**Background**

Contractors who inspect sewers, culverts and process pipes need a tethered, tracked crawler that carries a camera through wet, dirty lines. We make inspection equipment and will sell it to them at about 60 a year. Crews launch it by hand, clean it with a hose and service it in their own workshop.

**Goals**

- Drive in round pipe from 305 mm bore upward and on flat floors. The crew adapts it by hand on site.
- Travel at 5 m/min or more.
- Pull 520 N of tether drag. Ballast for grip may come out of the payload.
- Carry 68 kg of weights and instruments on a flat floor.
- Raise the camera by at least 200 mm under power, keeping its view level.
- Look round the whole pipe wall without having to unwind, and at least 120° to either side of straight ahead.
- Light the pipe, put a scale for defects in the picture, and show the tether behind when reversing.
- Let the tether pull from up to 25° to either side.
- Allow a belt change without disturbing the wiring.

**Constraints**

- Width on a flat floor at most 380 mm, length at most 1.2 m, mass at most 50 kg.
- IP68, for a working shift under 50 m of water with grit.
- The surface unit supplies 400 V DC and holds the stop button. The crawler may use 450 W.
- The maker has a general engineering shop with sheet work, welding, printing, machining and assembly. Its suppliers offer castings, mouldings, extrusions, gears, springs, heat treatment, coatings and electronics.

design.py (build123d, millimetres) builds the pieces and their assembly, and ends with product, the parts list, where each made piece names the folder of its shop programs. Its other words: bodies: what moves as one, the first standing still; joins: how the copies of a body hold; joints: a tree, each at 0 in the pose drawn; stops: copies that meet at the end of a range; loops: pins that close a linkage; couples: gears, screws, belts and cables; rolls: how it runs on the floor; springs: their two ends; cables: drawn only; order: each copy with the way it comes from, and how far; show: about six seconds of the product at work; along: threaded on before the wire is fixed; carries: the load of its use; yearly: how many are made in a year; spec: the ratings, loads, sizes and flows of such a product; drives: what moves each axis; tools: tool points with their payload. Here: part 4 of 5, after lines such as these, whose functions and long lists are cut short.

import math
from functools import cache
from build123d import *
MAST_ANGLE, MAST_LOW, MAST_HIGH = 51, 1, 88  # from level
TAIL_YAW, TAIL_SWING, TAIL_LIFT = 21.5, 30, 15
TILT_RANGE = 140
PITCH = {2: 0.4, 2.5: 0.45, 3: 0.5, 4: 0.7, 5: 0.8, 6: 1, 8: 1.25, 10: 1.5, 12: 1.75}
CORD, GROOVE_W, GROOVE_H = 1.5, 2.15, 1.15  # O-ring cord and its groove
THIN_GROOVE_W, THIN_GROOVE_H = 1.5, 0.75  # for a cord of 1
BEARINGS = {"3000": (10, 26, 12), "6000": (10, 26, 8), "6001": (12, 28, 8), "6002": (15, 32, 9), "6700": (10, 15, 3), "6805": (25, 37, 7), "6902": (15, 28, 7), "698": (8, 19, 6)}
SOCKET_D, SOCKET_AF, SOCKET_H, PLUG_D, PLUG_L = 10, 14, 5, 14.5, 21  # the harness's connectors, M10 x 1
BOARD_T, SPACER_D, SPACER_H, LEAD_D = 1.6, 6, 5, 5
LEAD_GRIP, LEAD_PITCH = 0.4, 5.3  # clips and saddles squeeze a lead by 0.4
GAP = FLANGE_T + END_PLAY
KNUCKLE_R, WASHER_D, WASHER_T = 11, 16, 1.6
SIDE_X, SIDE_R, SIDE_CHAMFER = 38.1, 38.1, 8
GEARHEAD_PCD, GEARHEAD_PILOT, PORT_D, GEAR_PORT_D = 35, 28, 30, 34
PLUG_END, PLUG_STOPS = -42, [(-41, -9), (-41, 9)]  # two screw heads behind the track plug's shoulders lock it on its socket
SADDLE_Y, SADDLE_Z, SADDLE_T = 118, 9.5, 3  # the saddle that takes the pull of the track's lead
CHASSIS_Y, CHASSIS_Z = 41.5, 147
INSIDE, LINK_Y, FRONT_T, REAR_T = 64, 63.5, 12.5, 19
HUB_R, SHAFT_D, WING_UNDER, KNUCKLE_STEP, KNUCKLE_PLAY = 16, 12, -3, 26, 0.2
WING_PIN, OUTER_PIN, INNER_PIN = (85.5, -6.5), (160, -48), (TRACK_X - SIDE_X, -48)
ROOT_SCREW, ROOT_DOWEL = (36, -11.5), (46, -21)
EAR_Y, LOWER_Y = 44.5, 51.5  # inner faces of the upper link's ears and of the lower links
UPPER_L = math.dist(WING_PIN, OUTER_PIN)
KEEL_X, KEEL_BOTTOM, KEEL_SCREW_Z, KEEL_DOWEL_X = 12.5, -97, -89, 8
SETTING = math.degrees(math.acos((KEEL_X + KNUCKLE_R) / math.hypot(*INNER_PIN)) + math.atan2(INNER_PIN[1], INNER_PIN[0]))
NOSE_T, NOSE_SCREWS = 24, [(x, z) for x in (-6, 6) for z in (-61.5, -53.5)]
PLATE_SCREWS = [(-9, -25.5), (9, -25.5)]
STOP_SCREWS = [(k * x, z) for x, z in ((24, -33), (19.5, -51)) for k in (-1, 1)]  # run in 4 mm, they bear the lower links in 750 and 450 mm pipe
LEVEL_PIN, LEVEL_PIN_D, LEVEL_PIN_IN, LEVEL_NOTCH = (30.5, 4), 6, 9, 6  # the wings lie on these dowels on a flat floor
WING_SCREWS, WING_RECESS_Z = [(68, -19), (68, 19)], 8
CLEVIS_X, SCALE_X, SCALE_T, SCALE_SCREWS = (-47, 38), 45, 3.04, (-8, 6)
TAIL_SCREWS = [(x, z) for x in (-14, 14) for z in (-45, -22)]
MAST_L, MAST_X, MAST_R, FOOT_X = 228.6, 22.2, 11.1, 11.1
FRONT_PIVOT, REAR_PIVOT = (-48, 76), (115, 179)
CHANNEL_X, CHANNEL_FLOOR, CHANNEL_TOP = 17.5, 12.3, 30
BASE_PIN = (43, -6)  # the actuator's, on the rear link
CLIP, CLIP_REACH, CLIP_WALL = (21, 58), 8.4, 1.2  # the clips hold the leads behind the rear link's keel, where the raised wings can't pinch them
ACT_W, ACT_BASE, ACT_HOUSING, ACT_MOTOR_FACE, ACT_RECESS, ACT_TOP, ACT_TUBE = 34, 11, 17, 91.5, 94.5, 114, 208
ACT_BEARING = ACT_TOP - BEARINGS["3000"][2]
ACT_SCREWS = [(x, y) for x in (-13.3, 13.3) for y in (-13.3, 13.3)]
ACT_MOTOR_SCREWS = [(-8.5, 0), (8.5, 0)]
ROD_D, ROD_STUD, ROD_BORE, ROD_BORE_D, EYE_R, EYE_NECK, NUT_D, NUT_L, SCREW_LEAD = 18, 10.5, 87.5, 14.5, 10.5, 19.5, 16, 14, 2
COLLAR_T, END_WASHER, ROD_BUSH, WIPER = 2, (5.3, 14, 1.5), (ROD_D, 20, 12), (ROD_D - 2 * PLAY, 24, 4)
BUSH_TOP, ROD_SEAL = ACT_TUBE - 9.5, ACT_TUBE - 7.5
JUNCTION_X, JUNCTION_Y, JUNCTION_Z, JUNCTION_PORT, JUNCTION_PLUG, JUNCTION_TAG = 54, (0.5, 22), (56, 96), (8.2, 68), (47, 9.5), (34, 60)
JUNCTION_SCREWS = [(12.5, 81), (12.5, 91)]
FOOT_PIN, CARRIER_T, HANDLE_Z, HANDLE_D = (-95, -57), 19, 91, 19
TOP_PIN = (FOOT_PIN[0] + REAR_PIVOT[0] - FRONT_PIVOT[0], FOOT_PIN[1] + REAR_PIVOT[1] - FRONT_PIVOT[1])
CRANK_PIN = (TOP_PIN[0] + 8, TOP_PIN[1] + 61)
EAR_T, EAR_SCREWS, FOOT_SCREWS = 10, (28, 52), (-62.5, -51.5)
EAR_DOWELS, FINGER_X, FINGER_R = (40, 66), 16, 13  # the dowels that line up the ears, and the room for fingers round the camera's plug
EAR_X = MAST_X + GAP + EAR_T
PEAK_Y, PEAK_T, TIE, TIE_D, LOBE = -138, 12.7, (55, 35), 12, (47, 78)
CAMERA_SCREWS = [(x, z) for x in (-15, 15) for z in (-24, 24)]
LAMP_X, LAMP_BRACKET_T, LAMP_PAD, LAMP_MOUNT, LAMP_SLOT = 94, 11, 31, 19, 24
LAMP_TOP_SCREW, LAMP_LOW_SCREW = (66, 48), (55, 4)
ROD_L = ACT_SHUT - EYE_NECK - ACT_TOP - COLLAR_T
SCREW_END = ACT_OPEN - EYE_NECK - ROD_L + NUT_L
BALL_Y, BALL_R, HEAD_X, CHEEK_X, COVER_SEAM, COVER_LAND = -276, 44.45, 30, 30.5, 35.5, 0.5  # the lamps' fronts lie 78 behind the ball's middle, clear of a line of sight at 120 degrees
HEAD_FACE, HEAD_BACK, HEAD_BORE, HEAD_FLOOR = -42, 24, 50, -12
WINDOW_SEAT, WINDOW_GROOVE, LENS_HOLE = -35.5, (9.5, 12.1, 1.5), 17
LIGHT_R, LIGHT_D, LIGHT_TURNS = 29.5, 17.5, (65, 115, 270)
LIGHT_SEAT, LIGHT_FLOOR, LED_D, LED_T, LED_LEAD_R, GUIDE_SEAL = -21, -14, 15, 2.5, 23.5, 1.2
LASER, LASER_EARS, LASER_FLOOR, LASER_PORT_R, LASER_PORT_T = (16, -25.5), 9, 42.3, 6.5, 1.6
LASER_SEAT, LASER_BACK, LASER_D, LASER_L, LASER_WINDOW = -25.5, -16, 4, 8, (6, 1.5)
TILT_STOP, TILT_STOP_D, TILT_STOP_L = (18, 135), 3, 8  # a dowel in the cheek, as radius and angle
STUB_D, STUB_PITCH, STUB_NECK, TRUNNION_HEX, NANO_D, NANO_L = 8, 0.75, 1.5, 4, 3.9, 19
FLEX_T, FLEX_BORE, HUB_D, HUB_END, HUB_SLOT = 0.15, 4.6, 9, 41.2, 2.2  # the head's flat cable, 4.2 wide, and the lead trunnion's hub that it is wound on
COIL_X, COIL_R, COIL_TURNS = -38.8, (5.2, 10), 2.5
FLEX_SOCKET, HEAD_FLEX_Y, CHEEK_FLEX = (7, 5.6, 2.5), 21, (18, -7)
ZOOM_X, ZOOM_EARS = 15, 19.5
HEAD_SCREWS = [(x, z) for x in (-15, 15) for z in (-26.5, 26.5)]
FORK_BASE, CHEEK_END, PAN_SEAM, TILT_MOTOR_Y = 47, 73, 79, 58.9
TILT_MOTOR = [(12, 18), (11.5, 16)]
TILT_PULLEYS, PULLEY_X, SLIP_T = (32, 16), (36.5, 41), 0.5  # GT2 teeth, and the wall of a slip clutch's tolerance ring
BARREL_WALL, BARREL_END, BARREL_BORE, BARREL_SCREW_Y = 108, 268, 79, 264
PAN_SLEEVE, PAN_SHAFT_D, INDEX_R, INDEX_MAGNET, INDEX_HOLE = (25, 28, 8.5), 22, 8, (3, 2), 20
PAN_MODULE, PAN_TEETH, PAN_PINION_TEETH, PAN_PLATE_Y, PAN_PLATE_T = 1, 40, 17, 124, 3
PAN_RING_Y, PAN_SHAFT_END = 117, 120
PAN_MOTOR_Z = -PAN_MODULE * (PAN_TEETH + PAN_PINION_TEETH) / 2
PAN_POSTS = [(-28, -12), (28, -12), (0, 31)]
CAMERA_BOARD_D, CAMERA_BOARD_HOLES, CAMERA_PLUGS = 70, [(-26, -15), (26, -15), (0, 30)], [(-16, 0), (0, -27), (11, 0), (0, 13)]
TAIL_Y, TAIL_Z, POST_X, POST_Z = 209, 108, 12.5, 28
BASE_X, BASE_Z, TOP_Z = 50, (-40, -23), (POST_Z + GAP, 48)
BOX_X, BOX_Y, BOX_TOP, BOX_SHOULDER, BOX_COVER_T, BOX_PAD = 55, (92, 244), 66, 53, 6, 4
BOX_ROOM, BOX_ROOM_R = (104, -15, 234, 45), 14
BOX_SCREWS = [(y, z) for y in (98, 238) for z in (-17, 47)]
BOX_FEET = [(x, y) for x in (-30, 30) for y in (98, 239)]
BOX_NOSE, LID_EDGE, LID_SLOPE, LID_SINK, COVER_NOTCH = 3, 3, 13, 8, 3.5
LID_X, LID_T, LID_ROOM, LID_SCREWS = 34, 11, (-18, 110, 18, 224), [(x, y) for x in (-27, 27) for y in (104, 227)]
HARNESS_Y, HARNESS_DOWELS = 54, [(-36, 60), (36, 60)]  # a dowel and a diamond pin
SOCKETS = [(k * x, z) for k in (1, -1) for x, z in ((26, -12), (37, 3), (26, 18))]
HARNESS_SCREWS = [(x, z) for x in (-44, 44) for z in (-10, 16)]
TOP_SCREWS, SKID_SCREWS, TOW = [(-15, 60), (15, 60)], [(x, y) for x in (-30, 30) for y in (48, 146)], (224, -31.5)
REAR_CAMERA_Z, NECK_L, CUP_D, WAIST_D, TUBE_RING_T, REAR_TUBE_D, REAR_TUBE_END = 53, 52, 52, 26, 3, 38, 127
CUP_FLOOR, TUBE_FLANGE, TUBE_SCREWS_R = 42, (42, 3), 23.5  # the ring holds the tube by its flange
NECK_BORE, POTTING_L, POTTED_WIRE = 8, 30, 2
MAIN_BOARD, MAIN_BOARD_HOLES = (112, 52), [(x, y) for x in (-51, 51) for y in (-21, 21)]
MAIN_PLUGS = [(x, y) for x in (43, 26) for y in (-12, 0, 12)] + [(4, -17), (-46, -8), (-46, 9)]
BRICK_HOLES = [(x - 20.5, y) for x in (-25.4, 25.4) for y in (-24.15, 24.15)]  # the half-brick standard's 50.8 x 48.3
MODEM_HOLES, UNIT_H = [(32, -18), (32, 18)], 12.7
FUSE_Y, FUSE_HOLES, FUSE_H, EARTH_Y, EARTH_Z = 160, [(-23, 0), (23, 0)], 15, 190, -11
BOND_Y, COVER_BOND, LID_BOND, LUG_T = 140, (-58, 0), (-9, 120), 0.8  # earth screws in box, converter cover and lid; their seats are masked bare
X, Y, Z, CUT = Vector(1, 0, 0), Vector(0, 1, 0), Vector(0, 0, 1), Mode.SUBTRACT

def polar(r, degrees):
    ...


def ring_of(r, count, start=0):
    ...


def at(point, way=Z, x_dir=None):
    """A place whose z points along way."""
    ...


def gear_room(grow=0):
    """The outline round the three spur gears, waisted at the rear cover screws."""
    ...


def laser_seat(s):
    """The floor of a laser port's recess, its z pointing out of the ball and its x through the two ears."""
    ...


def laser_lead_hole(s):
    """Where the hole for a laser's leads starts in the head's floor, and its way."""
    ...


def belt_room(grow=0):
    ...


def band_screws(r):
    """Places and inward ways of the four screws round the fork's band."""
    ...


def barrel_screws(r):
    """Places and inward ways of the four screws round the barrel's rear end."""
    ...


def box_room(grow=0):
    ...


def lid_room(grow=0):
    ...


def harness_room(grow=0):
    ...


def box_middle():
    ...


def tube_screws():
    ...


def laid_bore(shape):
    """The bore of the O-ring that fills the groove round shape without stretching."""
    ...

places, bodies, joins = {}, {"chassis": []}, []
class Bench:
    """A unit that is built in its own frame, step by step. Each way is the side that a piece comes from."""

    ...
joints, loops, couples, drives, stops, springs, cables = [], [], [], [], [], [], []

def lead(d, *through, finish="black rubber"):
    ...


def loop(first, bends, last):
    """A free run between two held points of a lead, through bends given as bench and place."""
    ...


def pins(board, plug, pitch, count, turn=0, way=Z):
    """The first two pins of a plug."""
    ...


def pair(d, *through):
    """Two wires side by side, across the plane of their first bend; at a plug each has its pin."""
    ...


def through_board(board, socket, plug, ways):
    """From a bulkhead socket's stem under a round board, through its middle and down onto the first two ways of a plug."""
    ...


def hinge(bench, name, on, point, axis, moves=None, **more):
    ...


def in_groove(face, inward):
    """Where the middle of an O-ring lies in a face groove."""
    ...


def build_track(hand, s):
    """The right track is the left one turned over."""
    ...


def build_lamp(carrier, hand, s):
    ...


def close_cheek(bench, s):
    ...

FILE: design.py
def build_camera(carrier):
    camera = carrier.aside("camera", frame=Pos(0, BALL_Y, 0))
    head = camera.aside("head", "head")
    shell = head.put("Head")
    head.put("Red O-ring 19x2", at((0, WINDOW_SEAT + WINDOW_GROOVE[2] - 1, 0), Y), way=-Y)
    head.put("Camera window", at((0, WINDOW_SEAT, 0), -Y), way=-Y)
    head.put("Lens ring", at((0, HEAD_FACE, 0), Y), way=-Y)
    outward = [Vector(x, 0, z) for x, z in (polar(1, turn) for turn in LIGHT_TURNS)]
    head.put("Head LED", *[at(v * LIGHT_R + Y * LIGHT_FLOOR, -Y) for v in outward], way=-Y, join=(shell, "glue"))
    for k, v in enumerate(outward):
        group = head.aside(f"light {k + 1}", frame=at(v * LIGHT_R + Y * LIGHT_SEAT, -Y, v))
        group.put("Light guide", join=(shell, "glue"))  # bedded in soft silicone, which only keeps it from turning
        group.put("O-ring 13.5x1", Pos(0, 0, -GUIDE_SEAL - THIN_GROOVE_W / 2), in_place="opened")
        head.fit(group, -Y, 30)
    for s in (-1, 1):
        seat = laser_seat(s)
        head.put("Line laser", at((s * LASER[0], LASER_SEAT + LASER_L + 0.3, LASER[1]), -Y), way=-Y, join=(shell, "glue"))  # its line is set upright
        head.put("Laser window", at((s * LASER[0], LASER_SEAT, LASER[1]), -Y), way=-Y, join=(shell, "glue"))  # the water presses it onto its bed of sealant
        head.put("Laser port", seat if s > 0 else seat * Pos(0, 0, LASER_PORT_T) * Rot(180, 0, 0), way=seat.z_axis.direction, travel=8)
        head.screws("Screw", 2, 5, [(seat * Pos(k * LASER_EARS, 0, LASER_PORT_T)).position for k in (-1, 1)], seat.z_axis.direction)
    zoom = head.put("Zoom block", way=Y, travel=60)
    head.screws("Screw", 2.5, 6, [(k * ZOOM_EARS, HEAD_FLOOR + 2, 0) for k in (-1, 1)], Y, sunk=36)
    # All the head's wires end in this socket. The flat cable is plugged in on the bench, and led out through the side before the cap goes on
    head.put("Flex socket", at((-ZOOM_X, HEAD_FLEX_Y, 0), -X, Y), way=Y, join=(zoom, "glue"))
    group = head.aside("cap")
    group.put("Head cap")
    group.put("O-ring 47.5x1.5", at((0, HEAD_BACK - 3.6 + GROOVE_W / 2, 0), Y), in_place="opened")
    head.fit(group, Y, 20)
    head.screws("Screw", 3, 10, [(x, HEAD_BACK + 3, z) for x, z in HEAD_SCREWS], Y, sunk=8)

    fork = camera.aside("fork", "fork")
    yoke = fork.put("Fork")
    fork.fit(head, -Y, 90)
    for s in (-1, 1):
        fork.put("O-ring 9.5x1", at((s * (COVER_SEAM - 3.62), 0, 0), X), way=X * s)
        # The bearing is pressed onto its trunnion on the bench, by its inner ring
        group = fork.aside("pulley trunnion" if s > 0 else "lead trunnion", "head", at((0, 0, 0), X * s))
        trunnion = group.put("Pulley trunnion" if s > 0 else "Lead trunnion")
        ring, _ = group.unit("Bearing 6700 inner", "Bearing 6700 outer", Pos(0, 0, COVER_SEAM - BEARINGS["6700"][2]), "fork", -Z, 15)
        joins.append([ring, trunnion, "press"])
        group.put("O-ring 6.5x1", Pos(0, 0, HEAD_X - STUB_NECK / 2), in_place="opened")
        fork.fit(group, X * s, 20)
    stop = fork.put(f"Dowel {TILT_STOP_D}x{TILT_STOP_L}", at((COVER_SEAM, *polar(*TILT_STOP)), -X), way=X, join=(yoke, "press"))
    tilt_motor = fork.unit("Tilt gearmotor", "Tilt gearmotor shaft", at((COVER_SEAM, TILT_MOTOR_Y, 0), X), "tilt motor", X, 45)
    fork.screws("Set screw", 3, 6, [(22, TILT_MOTOR_Y + 12, 0)], Y, sunk=9)
    fork.put("Sealing plug", at((22, PAN_SEAM, 0), Y), way=Y, travel=7)
    group = fork.aside("pulley", "head", at((PULLEY_X[0], 0, 0), X))
    large = group.put("Tilt pulley")
    joins.append([group.put("Tilt slip clutch", way=Z, join=(large, "press")), trunnion, "press"])
    fork.fit(group, X, 10)
    small = fork.put("Motor pulley", at((PULLEY_X[0], TILT_MOTOR_Y, 0), X), way=X, body="tilt motor", join=(tilt_motor[1], "glue"))
    belt = fork.put("Tilt belt", way=X)
    close_cheek(fork, 1)
    for point, way in band_screws(BALL_R - 0.2):
        fork.screws("Countersunk screw", 3, 8, [point], -way)  # they keep the threads for accessories clean
    fork.put("Wear sleeve", at((0, PAN_SEAM, 0), Y), way=Y, travel=45, join=(yoke, "glue"))  # retaining compound holds and seals it
    fork.put("Index magnet", at((0, PAN_SHAFT_END, INDEX_R), -Y), way=Y, join=(yoke, "glue"))

    barrel = camera.put("Barrel")
    front_ring = camera.bearing("6805", (0, 87.5, 0), Y, -Y, barrel, "fork")
    camera.put("Pan seal", at((0, 80, 0), Y), way=-Y, join=(barrel, "press"))
    # A tube through the barrel backs the front bearing's inner ring while the fork is pressed in; the rear bearing follows, pushed on both its rings
    camera.fit(fork, -Y, 45)
    rear_ring = camera.bearing("6805", (0, 101, 0), Y, Y, barrel, "fork", travel=175)
    joins.extend([ring, yoke, "press"] for ring in (front_ring, rear_ring))
    group = camera.aside("pan gear", "fork", at((0, BARREL_WALL, 0), Y))
    pan_gear = group.put("Pan gear")
    joins.append([group.put("Pan slip clutch", Pos(0, 0, 1), way=Z, join=(pan_gear, "press")), yoke, "press"])
    camera.fit(group, Y, 165)
    camera.put("Retaining ring", at((0, PAN_RING_Y, 0), Y), body="fork", in_place="opened")
    group, back = camera.aside("pan drive"), PAN_PLATE_Y + PAN_PLATE_T
    plate = group.put("Motor plate")
    group.put("Hall switch", at((0, PAN_PLATE_Y, INDEX_R + 0.5), -Y), way=-Y, join=(plate, "glue"))  # the magnet lies under it when the head is upright
    on_motor = at((0, back, PAN_MOTOR_Z), -Y)
    pan_motor = group.unit("Pan gearmotor", "Pan gearmotor shaft", on_motor, "pan motor", Y, turn=-90)
    group.screws("Screw", 2, 6, [(x, PAN_PLATE_Y, PAN_MOTOR_Z) for x in (-6, 6)], -Y)
    pinion = group.put("Pan pinion", at((0, 110.2, PAN_MOTOR_Z), Y, -Z), way=-Y, body="pan motor")
    group.screws("Set screw", 3, 4, [(0, 119.2, PAN_MOTOR_Z - 5.5)], -Z, "pan motor")
    rotor = group.unit("Slip ring", "Slip ring rotor", at((0, back, 0), Y), "fork", Y)[1]
    joins.append([rotor, yoke, "glue"])  # a bead of silicone
    group.screws("Screw", 3, 5, [(x, back + 2, 0) for x in (-11.5, 11.5)], Y, sunk=24)
    camera.put("Standoff", *[at((x, BARREL_WALL, z), Y) for x, z in PAN_POSTS], way=Y, travel=170)
    camera.fit(group, Y, 165)
    camera.screws("Screw", 3, 8, [(x, back, z) for x, z in PAN_POSTS], Y, sunk=141)
    # The slip ring's plug and socket come out at the open cheek: one is pushed onto the tilt motor, the other takes the end of the flat cable
    motor_end = COVER_SEAM - sum(length for _, length in TILT_MOTOR)
    long, wide, high = FLEX_SOCKET
    camera.put("Flex socket", at((-COVER_SEAM - wide / 2, CHEEK_FLEX[0], CHEEK_FLEX[1] - high / 2), Z, Y), way=-X, body="fork", join=(yoke, "glue"))
    camera.put("Nano plug", at((motor_end + 4, TILT_MOTOR_Y, 0), -X), way=-X, travel=45, body="fork", join=(tilt_motor[0], "press"))
    close_cheek(camera, -1)
    group = camera.aside("cap")
    group.put("Barrel cap")
    group.put("O-ring 76.5x1.5", at((0, BARREL_END - 10.5 + GROOVE_W / 2, 0), Y), in_place="opened")
    group.put("Socket", at((0, -BALL_Y, 0), Y), way=Y)
    board = group.board("Camera board", at((0, BARREL_END - 12, 0), -Y), CAMERA_BOARD_HOLES)
    camera.fit(group, Y, 30)
    for point, way in barrel_screws(BALL_R - 0.2):
        camera.screws("Countersunk screw", 3, 10, [point], -way)

    through_board(board, camera.via((0, BARREL_END, 0), -Y), CAMERA_PLUGS[0], 6)
    pair(1, pins(board, CAMERA_PLUGS[1], 1.25, 6), camera.via((0, back + 48, PAN_MOTOR_Z), -Y))
    pair(2.5, board.via((*CAMERA_PLUGS[2], 0), Z), camera.via((0, back + 26, 0), -Y))
    pair(1, pins(board, CAMERA_PLUGS[3], 2, 3), camera.via((0, back, INDEX_HOLE), -Y), camera.via((0, PAN_PLATE_Y - 1, INDEX_HOLE - 4), -Z), camera.via((0, PAN_PLATE_Y - 1, INDEX_R + 2), -Z))
    plug_end = motor_end + 4 - NANO_L
    pair(0.6, fork.via((-2, back - 15, 1.5), -Y), fork.via((-2, TILT_MOTOR_Y + 7, 1.5), -Y), fork.via((-6, TILT_MOTOR_Y + 4, 1.5), -X), fork.via((plug_end - 1, TILT_MOTOR_Y + 4, 1), -X),
         fork.via((plug_end - 3, TILT_MOTOR_Y + 2, 0.5), -Y), fork.via((plug_end, TILT_MOTOR_Y, 0), X))
    under, bend, (socket_y, socket_z) = -3.3, 9, CHEEK_FLEX
    from_shaft = [fork.via((x - bend, TILT_MOTOR_Y + bend + y, under), (*polar(1, a - 90), 0)) for a in (0, -30, -60, -90) for x, y in [polar(bend, a)]]
    into_cheek = [fork.via((COIL_X + bend + x, TILT_MOTOR_Y - bend + y, under), (*polar(1, a + 90), 0)) for a in (90, 120, 150, 180) for x, y in [polar(bend, a)]]
    lead(2.6, fork.via((0, back - 15, -2.5), -Y), *from_shaft, *into_cheek, fork.via((COIL_X, socket_y + long, socket_z), -Y))
    # The flat cable winds like a clock spring. Its coil of 120 mm makes 1.7 turns at the pocket's wall and 3.8 on the hub; the tilt takes it from 2.1 to 2.9
    steps = round(8 * COIL_TURNS)
    turns = [(COIL_R[1] + (COIL_R[0] - COIL_R[1]) * k / steps, 270 - 45 * k) for k in range(steps + 1)]
    coil = [fork.via((COIL_X, *polar(r, a)), (0, *polar(1, a - 90))) for r, a in turns[:-1]]
    lead(FLEX_T, fork.via((COIL_X, socket_y, socket_z), -Y), *coil, head.via((COIL_X, *polar(*turns[-1])), Y), head.via((COIL_X, HUB_D / 2 + 0.3, 1.5), -Z), head.via((COIL_X, 3, 0), -Y),
         head.via((COIL_X + 3, 0, 0), X), head.via((-ZOOM_X - 7, 0, 0), X), head.via((-ZOOM_X - high / 2, 6, 0), Y), head.via((-ZOOM_X - high / 2, HEAD_FLEX_Y, 0), Y), finish="#c8821e plastic")
    for v in outward:
        start, hole = v * (ZOOM_X / abs(v.Z)), v * LED_LEAD_R
        pair(1, head.via(start, v), head.via(hole + Y * (HEAD_FLOOR + 3), -Y), head.via(hole + Y * LIGHT_FLOOR, -Y))
    for s in (-1, 1):
        (mouth,), way = laser_lead_hole(s)
        pair(0.8, head.via(mouth - way * 3.3, way), head.via(mouth + way * 10.8, way))

    hinge(camera, "pan", "carrier", (0, 0, 0), Y, "fork")
    hinge(camera, "tilt", "fork", (0, 0, 0), -X, "head", range=[-TILT_RANGE, TILT_RANGE])
    hinge(camera, "pan motor", "carrier", (0, 0, PAN_MOTOR_Z), Y)
    hinge(camera, "tilt motor", "fork", (0, TILT_MOTOR_Y, 0), -X)
    couples.extend([{"follows": "pan motor", "drive": "pan", "ratio": -PAN_TEETH / PAN_PINION_TEETH, "between": [pinion, pan_gear]},
                    {"follows": "tilt motor", "drive": "tilt", "between": [small, large], "belt": belt}])
    stops.extend({"joint": "tilt", "at": k * TILT_RANGE, "between": [shell, stop]} for k in (-1, 1))
    drives.extend([{"joint": "pan", "by": pan_motor, "rated": 1, "peak": 1.5, "speed": 26}, {"joint": "tilt", "by": tilt_motor, "rated": 0.16, "peak": 0.35, "speed": 12}])
    return camera


def build_carrier(carrier):
    plate = carrier.put("Carrier plate")
    for hand, s in (("Left", 1), ("Right", -1)):
        carrier.dowels("4x12", *[(s * (EAR_X - EAR_T / 2), CARRIER_T - 6.5, z) for z in EAR_DOWELS], Y, plate)
        carrier.put(f"{hand} ear", way=Y)
        carrier.screws("Screw", 5, 25, [(s * (EAR_X - EAR_T / 2), 6, z) for z in EAR_SCREWS], -Y, sunk=6)
    group = carrier.aside("foot")
    group.bushes((0, *FOOT_PIN), X, FOOT_X, group.put("Foot"))
    carrier.fit(group, -Y)
    carrier.screws("Screw", 5, 25, [(0, CARRIER_T - 5.5, z) for z in FOOT_SCREWS], Y, sunk=6)
    for hand, s in (("left", 1), ("right", -1)):
        carrier.put(f"{hand.title()} lamp bracket", way=-Y)
        carrier.screws("Screw", 5, 25, [(s * LAMP_TOP_SCREW[0], 3 - LAMP_BRACKET_T, LAMP_TOP_SCREW[1])], -Y, sunk=3)
        carrier.screws("Screw", 6, 22, [(s * LAMP_LOW_SCREW[0], CARRIER_T - 6.5, LAMP_LOW_SCREW[1])], Y, sunk=7)
        carrier.put("Tie rod", at((s * TIE[0], PEAK_Y + PEAK_T, TIE[1]), Y), way=-Y)
        carrier.screws("Screw", 6, 35, [(s * TIE[0], CARRIER_T - 6.5, TIE[1])], Y, sunk=7)
    carrier.put("Handle", at((0, PEAK_Y + PEAK_T, HANDLE_Z), Y), way=-Y)
    carrier.screws("Screw", 6, 25, [(0, CARRIER_T - 6.5, HANDLE_Z)], Y, sunk=7)
    carrier.fit(build_camera(carrier), -Y)
    carrier.screws("Screw", 5, 25, [(x, CARRIER_T - 5.5, z) for x, z in CAMERA_SCREWS], Y, sunk=6)
    carrier.put("Peak plate", way=Z, travel=40)
    ends = (0, HANDLE_Z), TIE, (-TIE[0], TIE[1])
    carrier.put("Plain washer M8", *[at((x, PEAK_Y, z), -Y) for x, z in ends], way=-Y, travel=4)
    carrier.screws("Button screw", 8, 25, [(x, PEAK_Y - WASHER_T, z) for x, z in ends], -Y)
    for hand, s in (("left", 1), ("right", -1)):
        carrier.fit(build_lamp(carrier, hand, s), -Y, 20)
        carrier.screws("Screw", 5, 30, [(s * LAMP_X + k * LAMP_MOUNT, -9, 0) for k in (-1, 1)], Y, sunk=9)
    carrier.put("Plug", *[at((x, y + SOCKET_H, 0), Y) for x, y in ((0, 0), (LAMP_X, -LAMP_PAD), (-LAMP_X, -LAMP_PAD))], way=Y)


def build_actuator(a, length):
    housing = a.put("Actuator housing")
    motor = a.unit("Lift gearmotor", "Lift gearmotor shaft", Pos(0, 0, ACT_MOTOR_FACE), "lift screw", -Z, 100)
    a.screws("Screw", 2.5, 8, [(x, y, ACT_RECESS) for x, y in ACT_MOTOR_SCREWS], Z, sunk=20)
    group = a.aside("base")
    group.bushes((0, 0, 0), X, CHANNEL_X - GAP, group.put("Actuator base"))
    group.put("O-ring 28x1.5", Pos(0, 0, in_groove(ACT_HOUSING, -1)), way=Z)
    a.fit(group, -Z)
    a.screws("Screw", 3, 12, [(x, y, ACT_BASE) for x, y in ACT_SCREWS], -Z)
    spindle, foot = a.aside("spindle"), length - EYE_NECK - ROD_L
    screw, nut = spindle.copy("Lead screw", Location(), "lift screw"), spindle.copy("Lead nut", Pos(0, 0, foot), "lift rod")
    spindle.step([screw, nut], None, 0)
    collar = spindle.put("Stop collar", Pos(0, 0, ACT_TOP), way=-Z, body="lift screw")
    joins.append([spindle.bearing("3000", (0, 0, ACT_BEARING), Z, -Z, housing, "lift screw"), screw, "press"])
    spindle.put("Lock nut", Pos(0, 0, ACT_BEARING - 4), way=-Z, body="lift screw")  # takes the pull when the robot hangs by its handle
    washer = spindle.put("End washer", Pos(0, 0, SCREW_END), way=Z, travel=4, body="lift screw")
    spindle.screws("Button screw", 5, 10, [(0, 0, SCREW_END + END_WASHER[2])], Z, "lift screw")
    spindle.put("Push rod", Pos(0, 0, foot), way=Z, travel=60, body="lift rod")
    a.fit(spindle, Z)
    group = a.aside("tube")
    tube = group.put("Screw tube")
    group.put("Rod bush", Pos(0, 0, BUSH_TOP - ROD_BUSH[2]), way=-Z, travel=90, join=(tube, "press"))
    group.put("O-ring 17.5x1.5", Pos(0, 0, ROD_SEAL + GROOVE_W / 2), in_place="opened")
    group.put("Rod wiper", Pos(0, 0, ACT_TUBE - WIPER[2]), way=Z, join=(tube, "press"))
    group.put("O-ring 28x1.5", Pos(0, 0, in_groove(ACT_TOP, 1)), way=-Z)
    a.fit(group, Z, 170)
    a.screws("Screw", 3, 12, [(x, y, ACT_TOP + 6) for x, y in ACT_SCREWS], Z)
    group = a.aside("eye", "lift rod", Pos(0, 0, length))
    group.bushes((0, 0, 0), X, FOOT_X, group.put("Rod eye"))
    a.fit(group, Z, 15)
    group = a.aside("junction")
    group.put("Junction block")
    group.put("O-ring 9x1.5", at((in_groove(ACT_W / 2, 1), *JUNCTION_PORT), X), way=-X)
    group.screws("Screw", 2.5, 6, [(JUNCTION_TAG[0], JUNCTION_Y[0], JUNCTION_TAG[1])], -Y)  # for a tag
    a.fit(group, X)
    a.screws("Screw", 3, 35, [(JUNCTION_X - 8, y, z) for y, z in JUNCTION_SCREWS], X, sunk=8)
    a.put("Lift socket", at((*JUNCTION_PLUG, JUNCTION_Z[0]), -Z), way=-Z)
    a.put("Lift plug", at((*JUNCTION_PLUG, JUNCTION_Z[0] - 16), -Z), way=-Z)
    (x, y), (port_y, port_z) = JUNCTION_PLUG, JUNCTION_PORT
    for k, finish in ((1, "red plastic"), (-1, "black plastic")):
        u, v = polar(11.7, 45 + 3.5 * k)
        lead(1.2, a.via((x, y + k * 0.7, JUNCTION_Z[0] + 8), Z), a.via((x - 5.5, v + 0.5, port_z + 1.5), -X), a.via((14, v, port_z + 1.8), -X), a.via((u, v, port_z - 3.7), -Z), a.via((u, v, 28), -Z), finish=finish)
    hinge(a, "actuator", "rear link", (0, 0, 0), X)
    hinge(a, "lift screw", "actuator", (0, 0, 0), Z)
    joints.append({"name": "lift rod", "type": "slide", "on": "actuator", "moves": "lift rod", "at": a.point((0, 0, length)), "axis": a.way(Z)})
    loops.append({"between": ["lift rod", "carrier"], "at": a.point((0, 0, length)), "axis": [1, 0, 0]})
    couples.append({"follows": "lift screw", "drive": "lift rod", "ratio": -360 / SCREW_LEAD, "between": [screw, nut], "unit": True})
    stops.extend({"joint": "mast", "at": end - MAST_ANGLE, "between": [nut, stop]} for end, stop in ((MAST_LOW, collar), (MAST_HIGH, washer)))
    drives.append({"joint": "mast", "by": motor, "rated": 30, "peak": 45, "speed": 6})


def cover_spot(s):
    return at((s * (BOX_X - BOX_COVER_T), *box_middle()), X * -s, Y * -s)


def bonding_lugs():
    """The ends of the two leads that earth the lid and the converter cover: two on one screw in the box, and one on each."""
    return (Pos(0, BOND_Y, EARTH_Z), Pos(0, BOND_Y, EARTH_Z + LUG_T) * Rot(0, 0, 180), at((*LID_BOND, BOX_TOP), -Z, Y),
            cover_spot(-1) * Pos(*COVER_BOND, BOX_PAD) * Rot(0, 0, 180))


def bond(bench, *lugs, sunk=0):
    """Toothed lugs under an M4 screw."""
    way = lugs[0].z_axis.direction
    for spot in lugs:
        bench.put("Earth lug", spot, way=way, travel=sunk + 8)
    bench.screws("Screw", 4, 6, [lugs[-1].position + way * LUG_T], way, sunk=sunk)


def wire_box(board):
    (front, back), face = BOX_Y, BOX_COVER_T + BOX_PAD + UNIT_H - BOX_X
    kinds = (2.5, 4), (2, 4), (2.5, 6), (2.5, 4), (2, 6), (2, 4), (3.96, 2, 180), (2, 8, 90), (2, 5, 90)
    plugs = [pins(board, plug, *kind) for plug, kind in zip(MAIN_PLUGS, kinds)]
    for plug, (x, z) in zip(plugs, SOCKETS):
        gate = Vector(math.copysign(4.4, x), 0, 8 + 0.35 * (z - SOCKETS[1][1]))
        pair(2, plug, tail.via(gate + Y * BOX_ROOM[0], -Y), tail.via(gate + Y * (front + 2), -Y), tail.via((x, HARNESS_Y + 11, z), -Y), tail.via((x, HARNESS_Y + 8, z), -Y))
    pair(2.5, plugs[6], tail.via((face, 160, 0), -X))
    pair(2, plugs[7], tail.via((face, 205, 4), -X))
    pair(POTTED_WIRE, plugs[8], tail.via((0, 212, 40), Z + Y * 0.2), *[tuple(tail.via((k * POTTED_WIRE, back + y, REAR_CAMERA_Z), Y) for k in (-1, 1)) for y in (-16, CUP_FLOOR)])
    pair(2.5, tail.via((0, back - 8, 15), -Y), tail.via((0, FUSE_Y + 15, BOX_TOP - FUSE_H), Z))
    pair(2.5, tail.via((0, FUSE_Y - 15, BOX_TOP - FUSE_H), -Z), tail.via((face, FUSE_Y - 15, 25), -X))
    lead(2.5, tail.via((3, back - 8, 8), -Y), tail.via((0, EARTH_Y + 14, EARTH_Z + 1.9), -Y), finish="green plastic")
    pair(1.5, tail.via((-3, back - 8, 9), -Y), tail.via((face, 210, 15), -X))
    barrel_end = lambda spot, k: tail.via((spot * Pos(0, 14, 1.9)).position, spot.y_axis.direction * k)
    to_lid, to_cover, on_lid, on_cover = bonding_lugs()
    lead(2.5, barrel_end(to_lid, 1), tail.via((6, BOND_Y + 22, 3), Z), tail.via((12, BOND_Y, 25), -Y + Z * 0.4), tail.via((13, LID_BOND[1], 52), Z), barrel_end(on_lid, -1), finish="green plastic")
    lead(2.5, barrel_end(to_cover, 1), tail.via((-10, BOND_Y - 23, -8), -X), tail.via((-34, BOND_Y - 28, -8), -X), barrel_end(on_cover, -1), finish="green plastic")

def build_tail(tail):
    """All but the top plate, which closes the joint."""
    (front, back), wall = BOX_Y, BOX_X - BOX_COVER_T
    tail.put("Box")
    tail.put("Tether socket", at((0, back, 12), Y), way=Y)
    to_lid, to_cover, on_lid, on_cover = bonding_lugs()
    bond(tail, Pos(0, EARTH_Y, EARTH_Z), sunk=77)
    bond(tail, to_lid, to_cover, sunk=77)
    tail.put("O-ring 19x1.5", at((0, in_groove(back, -1), REAR_CAMERA_Z), Y), way=Y)
    on_neck = at((0, back, REAR_CAMERA_Z), Y)
    group = tail.aside("neck", frame=on_neck)
    neck = group.put("Camera neck")
    group.put("Potting", in_place="poured", join=(neck, "glue"))  # round the camera's wires, so that a broken tube can't flood the box
    tail.fit(group, Y, 20)
    tail.put("Rear camera", on_neck * Pos(0, 0, CUP_FLOOR), way=Y, join=(neck, "glue"))  # levelled once the neck is tight, and set in silicone
    group = tail.aside("camera tube", frame=on_neck)
    group.put("Camera tube")
    group.put("O-ring 35.5x1.5", Pos(0, 0, CUP_FLOOR + 2 + GROOVE_W / 2), in_place="opened")
    tail.fit(group, Y, 85)
    tail.put("Tube ring", on_neck * Pos(0, 0, NECK_L), way=Y, travel=80)
    tail.screws("Screw", 2.5, 8, [(on_neck * Pos(x, y, NECK_L + TUBE_RING_T)).position for x, y in tube_screws()], Y)
    group = tail.aside("harness")
    block = group.put("Harness block")
    for z, way in ((BASE_Z[1], -Z), (TOP_Z[0], Z)):
        group.dowels("4x12", *[Vector(x, y, z) - way * 6.5 for x, y in HARNESS_DOWELS], way, block)
    group.put("Harness O-ring", at((0, in_groove(front, -1), 0), -Y), way=Y)
    group.put("Socket", *[at((x, HARNESS_Y, z), -Y) for x, z in SOCKETS], way=-Y)
    tail.fit(group, -Y)
    tail.screws("Screw", 4, 45, [(x, HARNESS_Y, z) for x, z in HARNESS_SCREWS], -Y)
    for s in (-1, 1):
        tail.put("Box O-ring", at((in_groove(s * wall, -s), 0, 0), X), way=X * s)
        group = tail.aside("board cover" if s > 0 else "converter cover", frame=cover_spot(s))
        group.put("Board cover" if s > 0 else "Converter cover")
        if s > 0:
            wire_box(group.board("Main board", Pos(0, 0, BOX_PAD), MAIN_BOARD_HOLES))
        for piece, holes in (("Converter", BRICK_HOLES), ("Modem", MODEM_HOLES)) if s < 0 else ():
            group.put(piece, Pos(0, 0, BOX_PAD), way=Z)
            group.screws("Screw", 3, 8, [(x, y, BOX_PAD + 3) for x, y in holes], Z, sunk=12)
        if s < 0:
            bond(group, cover_spot(s).inverse() * on_cover)
        tail.fit(group, X * s, 30)
        tail.screws("Screw", 4, 10, [(s * (BOX_X - COVER_NOTCH), y, z) for y, z in BOX_SCREWS], X * s, sunk=4)
    tail.put("Lid O-ring", Pos(0, 0, in_groove(BOX_TOP, -1)), way=Z)
    group = tail.aside("lid")
    group.put("Box lid")
    group.put("Fuse holder", at((0, FUSE_Y, BOX_TOP), -Z, Y), way=-Z)
    group.screws("Screw", 3, 8, [(0, FUSE_Y + y, BOX_TOP - 3) for y, _ in FUSE_HOLES], -Z, sunk=12)
    bond(group, on_lid)
    tail.fit(group, Z)
    tail.screws("Screw", 4, 10, [(x, y, BOX_TOP + LID_T - LID_SINK) for x, y in LID_SCREWS], Z, sunk=LID_SINK)
    group = tail.aside("base")
    group.put("Flanged bush", Pos(0, 0, -POST_Z - GAP), way=Z, join=(group.put("Base plate"), "press"))
    tail.fit(group, -Z)
    tail.screws("Screw", 4, 20, [(x, y, BASE_Z[0] + 5) for x, y in BOX_FEET], -Z, sunk=5)
    tail.put("Skid", way=-Z)
    tail.screws("Screw", 6, 22, [(x, y, BASE_Z[0] - 9) for x, y in SKID_SCREWS], -Z, sunk=9)
    for s in (-1, 1):
        tail.put("Washer M8", at((s * BASE_X, *TOW), X * s), way=X * s)
        tail.put("Rope eye", at((s * (BASE_X + 3), *TOW), X * s, rope_way(s)), way=X * s)
        tail.screws("Screw", 8, 18, [(s * (BASE_X + 6), *TOW)], X * s)


def rope_way(s):
    return Vector(0, *polar(1, -38 if s > 0 else -12))


def link_frame(pivot):
    return Pos(0, *pivot) * Rot(90 - MAST_ANGLE, 0, 0)


robot = Bench("robot", Location(), "chassis")
chassis = robot.aside("chassis", frame=Pos(0, CHASSIS_Y, CHASSIS_Z))
front_link, rear_link = robot.aside("front link", "front link", link_frame(FRONT_PIVOT)), robot.aside("rear link", "rear link", link_frame(REAR_PIVOT))
carrier = robot.aside("carrier", "carrier", Pos(*(Vector(front_link.point((0, 0, MAST_L))) - Vector(0, *FOOT_PIN))))
base_pin, crank_pin = Vector(rear_link.point((0, *BASE_PIN))), Vector(carrier.point((0, *CRANK_PIN)))
actuator = robot.aside("actuator", "actuator", at(base_pin, (crank_pin - base_pin).normalized()))
post = robot.aside("post", "post", Pos(0, TAIL_Y, TAIL_Z))
tail = post.aside("tail", "tail", Rot(0, 0, -TAIL_YAW))
tracks = {}


def build_chassis():
    c, face, back = chassis, -INSIDE - FRONT_T, INSIDE + REAR_T
    plate = c.put("Front plate")
    c.put("Centre shaft", at((0, face, 0), Y), way=-Y, travel=200, join=(plate, "press"))
    level_pins = lambda k: [at((side * LEVEL_PIN[0], k * (INSIDE + LEVEL_PIN_IN), LEVEL_PIN[1]), Y * -k) for side in (1, -1)]
    c.put("Dowel 6x14", *level_pins(-1), way=Y, join=(plate, "press"))
    c.screws("Screw", 4, 8, [(x, face + 4, z) for x, z in PLATE_SCREWS], -Y, sunk=4)  # they keep the threads for accessories clean
    c.screws("Set screw", 6, 10, [(x, -INSIDE - 10.2, z) for x, z in STOP_SCREWS], -Y, sunk=3)
    group = c.aside("keel")
    keel = group.put("Keel")
    for k in (-1, 1):
        group.dowels("4x12", *[(x, k * (INSIDE - 6.5), KEEL_SCREW_Z) for x in (-KEEL_DOWEL_X, KEEL_DOWEL_X)], Y * k, keel)
    c.fit(group, Y)
    group = c.aside("nose")
    group.bushes((0, FRONT_PIVOT[0] - CHASSIS_Y, FRONT_PIVOT[1] - CHASSIS_Z), X, FOOT_X, group.put("Nose block"))
    c.fit(group, -Y)
    c.screws("Screw", 4, 30, [(x, face - NOSE_T + 4, z) for x, z in NOSE_SCREWS], -Y, sunk=4)
    c.screws("Screw", 5, 45, [(0, face - NOSE_T + 5, KEEL_SCREW_Z)], -Y, sunk=5)
    scissors = c.aside("scissors")
    blades = [scissors.aside(name, name, Rot(0, 0, turn)) for name, turn in (("left lever", 0), ("right lever", 180))]
    for blade in blades:
        blade.bushes((WING_PIN[0], 0, WING_PIN[1]), Y, EAR_Y - GAP, blade.put("Lever"))
        blade.screws("Screw", 4, 8, [(x, y, WING_RECESS_Z) for x, y in WING_SCREWS], Z, sunk=6)  # for accessories
    scissors.fit(blades[0])
    scissors.fit(blades[1], -X, 90)
    for k, blade in enumerate(blades):
        blade = blade.aside("links")
        blade.steps = scissors.steps
        for piece, turn, end, out in (("Lower link", 0, -LOWER_Y, -Y), ("Bossed lower link", 180, KNUCKLE_STEP, Y)):
            blade.put("Dowel 6x20", at((-ROOT_DOWEL[0], end - out.Y * 12.5, ROOT_DOWEL[1]), out), way=out, travel=55, join=(f"Lever-{k + 1}", "press"))
            blade.put(piece, Rot(0, 0, turn), way=out, travel=45)
            blade.screws("Screw", 5, 45 if turn else 25, [(-ROOT_SCREW[0], out.Y * (LINK_Y - 5.2), ROOT_SCREW[1])], out, sunk=6)
    c.fit(scissors, Y, 190)
    group = c.aside("rear plate")
    group.put("Dowel 6x14", *level_pins(1), way=-Y, join=(group.put("Rear plate"), "press"))
    group.put("Tail bracket", Pos(0, TAIL_Y - CHASSIS_Y, TAIL_Z - CHASSIS_Z), way=Y)
    group.screws("Screw", 6, 25, [(x, INSIDE + 7, z) for x, z in TAIL_SCREWS], -Y, sunk=7)
    c.fit(group, Y)
    c.screws("Screw", 5, 30, [(0, back, KEEL_SCREW_Z)], Y)
    c.put("Clamp nut", at((0, back, 0), Y), way=Y, travel=35)
    robot.fit(c)


def build_mast():
    front_link.put("Front link")
    robot.fit(front_link, -Y)
    robot.pin("Mast pin", (0, *FRONT_PIVOT), X, MAST_X, "front link")
    channel = rear_link.put("Rear link")
    for z in (0, MAST_L):
        rear_link.bushes((0, 0, z), X, MAST_X, channel)
    for piece, s in (("Cable clip", -1), ("Lead clip", 1)):
        rear_link.put(piece, at((s * MAST_X, *CLIP), X * s, Y), way=X * s)
        rear_link.screws("Button screw", 4, 6, [(s * (MAST_X + CLIP_WALL), *CLIP)], X * s)
    robot.fit(rear_link, Z)
    robot.pin("Clevis pin", (sum(CLEVIS_X) / 2, *REAR_PIVOT), X, (CLEVIS_X[1] - CLEVIS_X[0]) / 2, "chassis")
    robot.put("Scale plate", Pos(0, CHASSIS_Y, CHASSIS_Z), way=X)
    robot.screws("Button screw", 4, 10, [(SCALE_X + SCALE_T, REAR_PIVOT[0], CHASSIS_Z + z) for z in SCALE_SCREWS], X)
    build_carrier(carrier)
    robot.fit(carrier, Vector(rear_link.way(Z)), 60)
    robot.pin("Mast pin", carrier.point((0, *FOOT_PIN)), X, MAST_X, "front link")
    robot.pin("Ear pin", carrier.point((0, *TOP_PIN)), X, EAR_X, "carrier")
    build_actuator(actuator, (crank_pin - base_pin).length)
    robot.fit(actuator, Vector(rear_link.way(Y)), 50)
    robot.pin("Mast pin", base_pin, X, MAST_X, "rear link")
    robot.pin("Ear pin", crank_pin, X, EAR_X, "carrier")
    hinge(robot, "mast", "chassis", (0, *REAR_PIVOT), -X, "rear link", range=[MAST_LOW - MAST_ANGLE, MAST_HIGH - MAST_ANGLE])
    hinge(robot, "front link", "chassis", (0, *FRONT_PIVOT), -X)
    hinge(carrier, "carrier", "rear link", (0, *TOP_PIN), X)
    loops.append({"between": ["carrier", "front link"], "at": carrier.point((0, *FOOT_PIN)), "axis": [1, 0, 0]})


def hang_tail():
    post.bushes((0, 0, 0), X, POST_X, post.put("Post"))
    robot.fit(post, Y, 40)
    robot.pin("Mast pin", (0, TAIL_Y, TAIL_Z), X, MAST_X, "chassis")
    build_tail(tail)
    robot.fit(tail, -Z, 60)
    last = tail.aside("joint")
    last.steps = robot.steps
    last.put("Shoulder screw", at((0, 0, -POST_Z), -Z), way=-Z, body="post")
    last.put("Plug", *[at((x, HARNESS_Y - SOCKET_H, z), -Y) for x, z in SOCKETS], way=-Y, travel=7)
    group = last.aside("top")
    group.put("Flanged bush", at((0, 0, TOP_Z[0]), -Z), way=-Z, join=(group.put("Top plate"), "press"))
    last.fit(group, Z, 15)
    last.screws("Screw", 5, 25, [(x, y, TOP_Z[1] - 6) for x, y in TOP_SCREWS], Z, sunk=6)
    last.put("Shoulder screw", Pos(0, 0, POST_Z), way=Z, travel=35, body="post")
    hinge(post, "tail pitch", "chassis", (0, 0, 0), X, "post", range=[0, TAIL_LIFT], holds_by="load")
    hinge(post, "tail yaw", "post", (0, 0, 0), -Z, "tail", range=[-TAIL_SWING - TAIL_YAW, TAIL_SWING - TAIL_YAW], holds_by="load")
    stops.extend({"joint": "tail pitch", "at": end, "between": ["Post-1", "Tail bracket-1"]} for end in (0, TAIL_LIFT))
    stops.extend({"joint": "tail yaw", "at": k * TAIL_SWING - TAIL_YAW, "between": ["Base plate-1", "Post-1"]} for k in (-1, 1))


def hang_tracks():
    for k, (hand, other, s) in enumerate((("left", "right", 1), ("right", "left", -1))):
        lever, link, track = f"{hand} lever", f"{hand} link", f"{hand} track"
        wing, outer, inner = [chassis.point((s * x, 0, z)) for x, z in (WING_PIN, OUTER_PIN, INNER_PIN)]
        slope = math.degrees(math.atan2(WING_PIN[1] - OUTER_PIN[1], OUTER_PIN[0] - WING_PIN[0]))
        group = robot.aside(link, link, Pos(*wing) * Rot(0, 0, 90 - 90 * s) * Rot(0, slope, 0))
        group.put("Upper link")
        for end in (-1, 1):
            group.screws("Set screw", 4, 8, [(UPPER_L / 2, end * LINK_Y, KNUCKLE_R / 2)], Y * end)  # they keep the threads for accessories clean
        robot.fit(group, X * s, 40)
        robot.pin("Link pin", wing, -Y, LINK_Y, link)
        # The clamp nut holds 100 N m. In pipe the weight bears on a stop screw at 19 or 33 degrees, or on the keel; these screws stand run back and have no joint
        hinge(chassis, f"{hand} setting", "chassis", (0, 0, 0), Y * -s, lever, range=[0, round(SETTING, 1)], holds_by=[f"Lever-{k + 1}", "Front plate-1" if s > 0 else "Rear plate-1"])
        hinge(robot, link, lever, wing, Y)
        hinge(robot, track, link, outer, Y)
        tracks[s] = build_track(hand, s)
        robot.fit(tracks[s], -Z, 40)
        robot.pin("Link pin", outer, -Y, LINK_Y, link)
        robot.put("Pin sleeve", at(inner, Y), way=X * -s, body=f"{other} lever")
        robot.pin("Link pin", inner, -Y, LINK_Y, f"{other} lever")
        loops.append({"between": [track, f"{other} lever"], "at": inner, "axis": [0, 1, 0]})
        stops.extend([{"joint": f"{hand} setting", "at": 0, "between": [f"Lever-{k + 1}", f"Dowel 6x14-{k + 1}"]}, {"joint": f"{hand} setting", "at": round(SETTING, 1), "between": [f"Lower link-{k + 1}", "Keel-1"]}])


def lay_harness():
    """Six leads from the plugs at the front of the tail, and the two tow ropes."""
    # Each free run has a service loop. Its length as it lies, and the most that mast, tail and track setting ask of it with bends of 15 mm:
    #   saddle to tail: left 189, right 200, for 170
    #   lift to tail: 201 for 170
    #   lamp to clip: 312 for 262; camera to clip: 261 for 225
    #   clip to tail: left lamp 246, camera 250, right lamp 243, for 218
    def home(socket):
        x, z = SOCKETS[socket]
        return tail.via((x, HARNESS_Y - SOCKET_H - PLUG_L, z), Y)

    def down_link(s, place):
        x, y = s * (MAST_X + CLIP_WALL + (LEAD_D - LEAD_GRIP) / 2), CLIP[0] + CLIP_REACH + place * LEAD_PITCH
        return rear_link.via((x + s * 3, y - 5, 145), -Z), rear_link.via((x, y - 2.5, 95), -Z), rear_link.via((x, y, CLIP[1] + 7), -Z), rear_link.via((x, y, CLIP[1] - 7), -Z)

    def to_tail(s, place, socket, *bends):
        *held, clip = down_link(s, place)
        return *held, *loop(clip, list(zip((rear_link, robot, robot, robot, tail), bends)), home(socket))

    def from_lamp(s):
        over = [((LAMP_X, SOCKET_H + PLUG_L - LAMP_PAD, 0), (0, 1, 0)), ((107, 28, 4), (0.55, 0.8, 0.2)), ((114, 55, 24), (-0.1, 0.65, 0.75)), ((79, 76, 52), (-1, 0.1, 0)), ((46, 92, 38), (-0.5, 0.6, -0.6))]
        return [carrier.via((s * x, y, z), (s * u, v, w)) for (x, y, z), (u, v, w) in over]

    for s, socket in ((1, 0), (-1, 3)):
        t, held = tracks[s], -SIDE_X - (LEAD_D - LEAD_GRIP) / 2
        lead(LEAD_D, t.via((-41, PLUG_END, 0), Y), t.via((-43, 10, 0), Y), t.via((-43, 85, 0), Y), t.via((held, SADDLE_Y - 5, 0), Y),
             *loop(t.via((held, SADDLE_Y + 5, 0), Y), [(t, (-49, 140, s)), (robot, (s * 11, 155, 47)), (robot, (s * 4, 180, 55)), (tail, (s * 27, -1, -17))], home(socket)))
    lead(LEAD_D, *from_lamp(1), *to_tail(1, 0, 1, (28, 30, 14), (33, 141, 151), (28, 148, 93), (24, 173, 85), (32, 6, 0)))
    lead(LEAD_D, *from_lamp(-1), *to_tail(-1, 1, 5, (-27, 40, 14), (-47, 134, 158), (-47, 146, 126), (-41, 168, 115), (-25, 12, 19)))
    on_link, *below = to_tail(-1, 0, 4, (-30, 31, 15), (-28, 135, 166), (-33, 139, 115), (-34, 163, 103), (-33, 6, 7))
    lead(LEAD_D, *loop(carrier.via((0, SOCKET_H + PLUG_L, 0), Y), [(carrier, p) for p in ((-7, 42, 4), (-41, 51, 24), (-63, 78, 34))], on_link), *below)
    ends = Vector(46, 7, -18), Vector(41, -2, -35)
    splice = [actuator.via(p, ends[1] - ends[0]) for p in ends]
    lead(LEAD_D, actuator.via((*JUNCTION_PLUG, JUNCTION_Z[0] - 64), -Z), splice[0],
         *loop(splice[1], [(robot, (38, 142, 121)), (robot, (35, 149, 103)), (robot, (32, 170, 99)), (tail, (27, 5, 16))], home(2)))
    lead(14, *splice)  # the moulded splice in the lift's lead
    for s, end, way in ((1, (54, 343, -96), (0, 1, -0.25)), (-1, (0, 430, -71), (0.35, 1, -0.2))):
        lead(2, tail.via(Vector(s * (BASE_X + 4.5), *TOW) + rope_way(s) * 38, rope_way(s)), tail.via(end, way), finish="stainless steel")


build_chassis()
build_mast()
hang_tracks()
hang_tail()
lay_harness()


# ======== Materials and finishes of the made pieces
ALUMINIUM, GREY, BLACK, BRIGHT = "aluminium 6061-T6", "#565b5a anodised aluminium", "#1c1f24 anodised aluminium", "aluminium"
MADE = [
    ("brass C360", "#d6c592 brass", "Outer side, Inner side, Gear cover, Track core, Core cap, Clamp nut, Pan pinion"),
    ("phosphor bronze", "bronze", "Bearing carrier"),
    ("rubber NBR", "#3f4a4f rubber", "Belt"),
    ("HDPE", "white plastic", "Wear strip"),
    ("acetal (POM)", "black plastic", "Idler, Laser port"),
    ("acrylic", "clear", "Light guide, Camera tube"),
    ("stainless steel 303", "stainless steel", "Sprocket, Slider, Spring seat, Centre shaft, Link pin, Mast pin, Ear pin, Clevis pin, Push rod, Pulley trunnion, Lead trunnion, Pan gear"),  # bright-drawn bar
    ("stainless steel 304", "stainless steel", "Scale plate"),
    ("stainless steel 420", "stainless steel", "Sprocket shaft, Idler axle"),
    ("stainless spring steel 301", "stainless steel", "Tension spring"),
    ("case-hardening steel 16MnCr5", "steel", "Final gear, Middle gear, Pinion shaft"),
    (ALUMINIUM, GREY, "Left hanger, Right hanger, Inner bracket, Upper link, Lever, Lower link, Bossed lower link, Front plate, Rear plate, Keel, Nose block, Tail bracket, Front link, Rear link, "
     "Actuator housing, Actuator base, Screw tube, Rod eye, Junction block, Carrier plate, Peak plate, Handle, Tie rod, Foot, Left ear, Right ear, Left lamp bracket, Right lamp bracket, "
     "Post, Top plate, Base plate, Skid, Box, Board cover, Converter cover, Box lid, Harness block, Camera neck, Tube ring, Pin sleeve"),
    (ALUMINIUM, BLACK, "Lamp body, Bezel, Lamp cap"),
    (ALUMINIUM, BRIGHT, "Reflector, Head, Head cap, Lens ring, Fork, Cheek cover, Barrel, Barrel cap, Motor plate"),
    ("FR4", "green plastic", "Track board, Lamp board, Camera board, Main board"),
]
pieces = {name: {"folder": name.lower().replace(" ", "_"), "material": material, "finish": finish} for material, finish, names in MADE for name in names.split(", ")}


def thread(male, d, pitch, a, b):
    return {"male": male, "d": d, "pitch": pitch, "from": list(a), "to": list(b)}


def motor_threads(holes, d):
    return [thread(False, d, PITCH[d], (x, y, 0), (x, y, -2.2 * d)) for x, y in holes]


def socket_threads(d, pitch, high):
    return [thread(True, d, pitch, (0, 0, 0), (0, 0, -8)), thread(True, d, pitch, (0, 0, high), (0, 0, high + 6))]


def buy(names, what, finish, material, *grams, **more):
    for name, weight in zip(names.split(", "), grams):
        pieces[name] = {"bought": what, "finish": finish, "material": material, "grams": weight, **(more if name == names.split(", ")[0] else {})}


STEEL, STAINLESS, RUBBER = ("steel", "steel"), ("stainless steel", "stainless steel 316"), ("black rubber", "rubber NBR")
STANDARDS = {"Screw": "ISO4762", "Button screw": "ISO7380", "Countersunk screw": "ISO10642", "Set screw": "ISO4026", "Dowel": "ISO2338", "Thin nut": "ISO4035"}
for name in places:
    kind, _, size = name.rpartition(" ")
    if name in pieces:
        continue
    if kind in STANDARDS:
        pieces[name] = {"bought": f"{STANDARDS[kind]} {size}", "finish": "stainless steel", "material": "stainless steel 316"}
    elif kind.startswith("Bearing"):
        pieces[name] = {"bought": f"BEARING {kind.split()[1]}"}
    elif kind in ("O-ring", "Red O-ring"):
        pieces[name] = {"bought": f"ORING {size}", **({"finish": "#b0261c rubber", "material": "silicone"} if kind != "O-ring" else {"material": "rubber NBR"})}
for ring in ("inner", "outer"):
    pieces[f"Bearing 6001 {ring}"].update(material="stainless steel 420")  # the idlers' are stainless, in case a seal weeps
buy("Bearing 3000 outer, Bearing 3000 inner", "double-row angular contact ball bearing 3000, 10 x 26 x 12", *STEEL, 17, 9)
buy("Bearing 6700 outer, Bearing 6700 inner", "ball bearing 6700, 10 x 15 x 3", *STEEL, 0.9, 0.5)
buy("Drive gearmotor, Drive gearmotor shaft", "DC gear motor 42 mm, 36 V 90 W, 81:1, 15 N m, with encoder", *STEEL, 930, 16, threads=motor_threads(ring_of(GEARHEAD_PCD / 2, 4, 45), 4))
buy("Lift gearmotor, Lift gearmotor shaft", "DC gear motor 22 mm, 36 V 22 W, 44:1, 1.2 N m, with encoder", *STEEL, 160, 2.4, threads=motor_threads(ACT_MOTOR_SCREWS, 2.5))
buy("Pan gearmotor, Pan gearmotor shaft", "DC gear motor 16 mm, 12 V 3 W, 690:1, 0.5 N m, with encoder", *STEEL, 55, 2, threads=motor_threads([(-6, 0), (6, 0)], 2))
buy("Tilt gearmotor, Tilt gearmotor shaft", "DC gear motor 12 mm, 12 V 1 W, 1024:1, 0.2 N m, with encoder and nano socket", *STEEL, 22, 0.5)
buy("Lead screw, Lead nut", "lead screw Tr12x2 with threaded bronze nut, end machined", *STEEL, 72, 11,
    threads=[thread(True, 10, 0.75, (0, 0, ACT_BEARING + 1), (0, 0, ACT_BEARING - 5)), thread(False, 5, PITCH[5], (0, 0, SCREW_END), (0, 0, SCREW_END - 12))])
buy("Lock nut", "bearing lock nut KM0, M10 x 0.75", *STEEL, 4, threads=[thread(False, 10, 0.75, (0, 0, 0), (0, 0, 4))])
buy("Retaining ring", "retaining ring DIN 471 22 x 1.2", "blackened steel", "spring steel", 1.5, flexible=True)
buy("Diamond pin 4x12", "diamond locating pin 4 x 12, ground, shank m6, head 3.97", *STAINLESS, 1)
buy("Diamond pin 5x16", "diamond locating pin 5 x 16, ground, shank m6, head 4.97", *STAINLESS, 2)
buy("Spring pin", "coiled spring pin ISO 8750 6 x 40", *STAINLESS, 5.5)
buy("Belt carcass", "endless band of aramid cords on rubber spacing pads, 889 long, 44 wide", "black rubber", "aramid", 38, flexible=True)
buy("Slip ring, Slip ring rotor", "capsule slip ring, 18 ways, 2 A", "black plastic", "PBT-GF30", 12, 3)
buy("Motor mitre gear", "mitre gear, module 1.5, 20 teeth, case-hardened, 10 mm D bore, 15 mm f7 hub", *STEEL, 36)
buy("Cross mitre gear", "mitre gear, module 1.5, 20 teeth, case-hardened, 10 mm D bore, 20 mm hub", *STEEL, 38)
buy("Shim ring", "shim ring 22 x 28 x 1", *STEEL, 1.8)
buy("Tilt slip clutch", "tolerance ring 10 x 11 x 4, torque limiter, slips at 0.35 N m", *STAINLESS, 0.2)
buy("Pan slip clutch", "tolerance ring 22 x 23 x 7, torque limiter, slips at 1.5 N m", *STAINLESS, 0.8)
buy("Tilt pulley", "GT2 timing pulley, 32 teeth, 11 mm bore", "aluminium", "aluminium", 3)
buy("Motor pulley", "GT2 timing pulley, 16 teeth, 3 mm D bore", "aluminium", "aluminium", 0.9)
buy("Tilt belt", "GT2 timing belt, 83 teeth, 3.5 wide", *RUBBER, 0.7)
buy("Flanged bush", "flanged polymer bush 10 x 12 x 9", "black plastic", "acetal (POM)", 0.6)
buy("Gear bush", "solid bronze bush 8 x 12 x 10, bore E7 as fitted, greased", "bronze", "phosphor bronze", 5.4)
buy("Dowel 8x20", "dowel pin ISO 8734 8 x 20 m6, hardened to 58 HRC and ground", *STEEL, 7.9)  # the middle gear runs on it
buy("Drive seal", "pressure-rated shaft seal 17 x 28 x 7 with grit lip, 10 bar", *RUBBER, 7)
buy("Idler seal", "pressure-rated shaft seal 12 x 32 x 7 with grit lip, 10 bar", *RUBBER, 9)
buy("Pan seal", "pressure-rated shaft seal 28 x 38 x 7, 10 bar", *RUBBER, 9)
buy("Wear sleeve", "seal sleeve 25 x 28 x 8.5, hardened to 56 HRC and plunge-ground", "stainless steel", "stainless steel 420", 8)
buy("Rod bush", "polymer bush 18 x 20 x 12", "black plastic", "acetal (POM)", 1)
buy("Rod wiper", "rod wiper 18 x 24 x 4, metal-cased", "black rubber", "TPU", 2)
buy("Stop collar", "hardened spacer ring 10.1 x 15 x 2", *STEEL, 1.5)
buy("End washer", "washer 5.3 x 14 x 1.5", *STAINLESS, 1.5)
for name, shape in (("Gear cover", gear_room), ("Cheek", belt_room), ("Box", box_room), ("Lid", lid_room), ("Harness", harness_room)):
    buy(f"{name} O-ring", f"O-ring {laid_bore(shape)} x 1.5 NBR, laid in its groove", *RUBBER, 0.7)
pieces["Plain washer M8"] = {"bought": "ISO7089 M8", "finish": "stainless steel", "material": "stainless steel 316"}
pieces["Index magnet"] = {"bought": "MAGNET 3x2"}
buy("Hall switch", "Hall switch 5 V, flat package with leads", "black plastic", "PBT-GF30", 0.1)
buy("Gap pad", "adhesive thermal gap pad, 3 W/m K, 3.5 mm pressed to 3", "grey rubber", "silicone", 4)
buy("Pivot washer", "washer 6.4 x 16 x 1.6", *STAINLESS, 2)
buy("Washer M8", "thick washer 8.4 x 17 x 3", *STAINLESS, 4)
buy("Spacer", "spacer 3.2 x 6 x 5", "brass", "brass", 0.8)
buy("Short spacer", "spacer 3.2 x 6 x 3", "brass", "brass", 0.5)
buy("Standoff", "hexagon standoff M3 x 16, male and female", "brass", "brass", 3.5,
    threads=[thread(True, 3, PITCH[3], (0, 0, 0), (0, 0, -6)), thread(False, 3, PITCH[3], (0, 0, PAN_PLATE_Y - BARREL_WALL), (0, 0, PAN_PLATE_Y - BARREL_WALL - 7))])
buy("Shoulder screw", "shoulder screw ISO 7379 10 x 12, M8", *STAINLESS, 22, threads=[thread(True, 8, 1.25, (0, 0, 0), (0, 0, -13))])
buy("Test plug", "sealing plug M8 x 0.75, coated with sealant", *STAINLESS, 1.2, threads=[thread(True, 8, 0.75, (0, 0, 0), (0, 0, -3.5))])
buy("Sealing plug", "sealing plug M5, coated with sealant", *STAINLESS, 0.6, threads=[thread(True, 5, 0.8, (0, 0, 0), (0, 0, -5))])
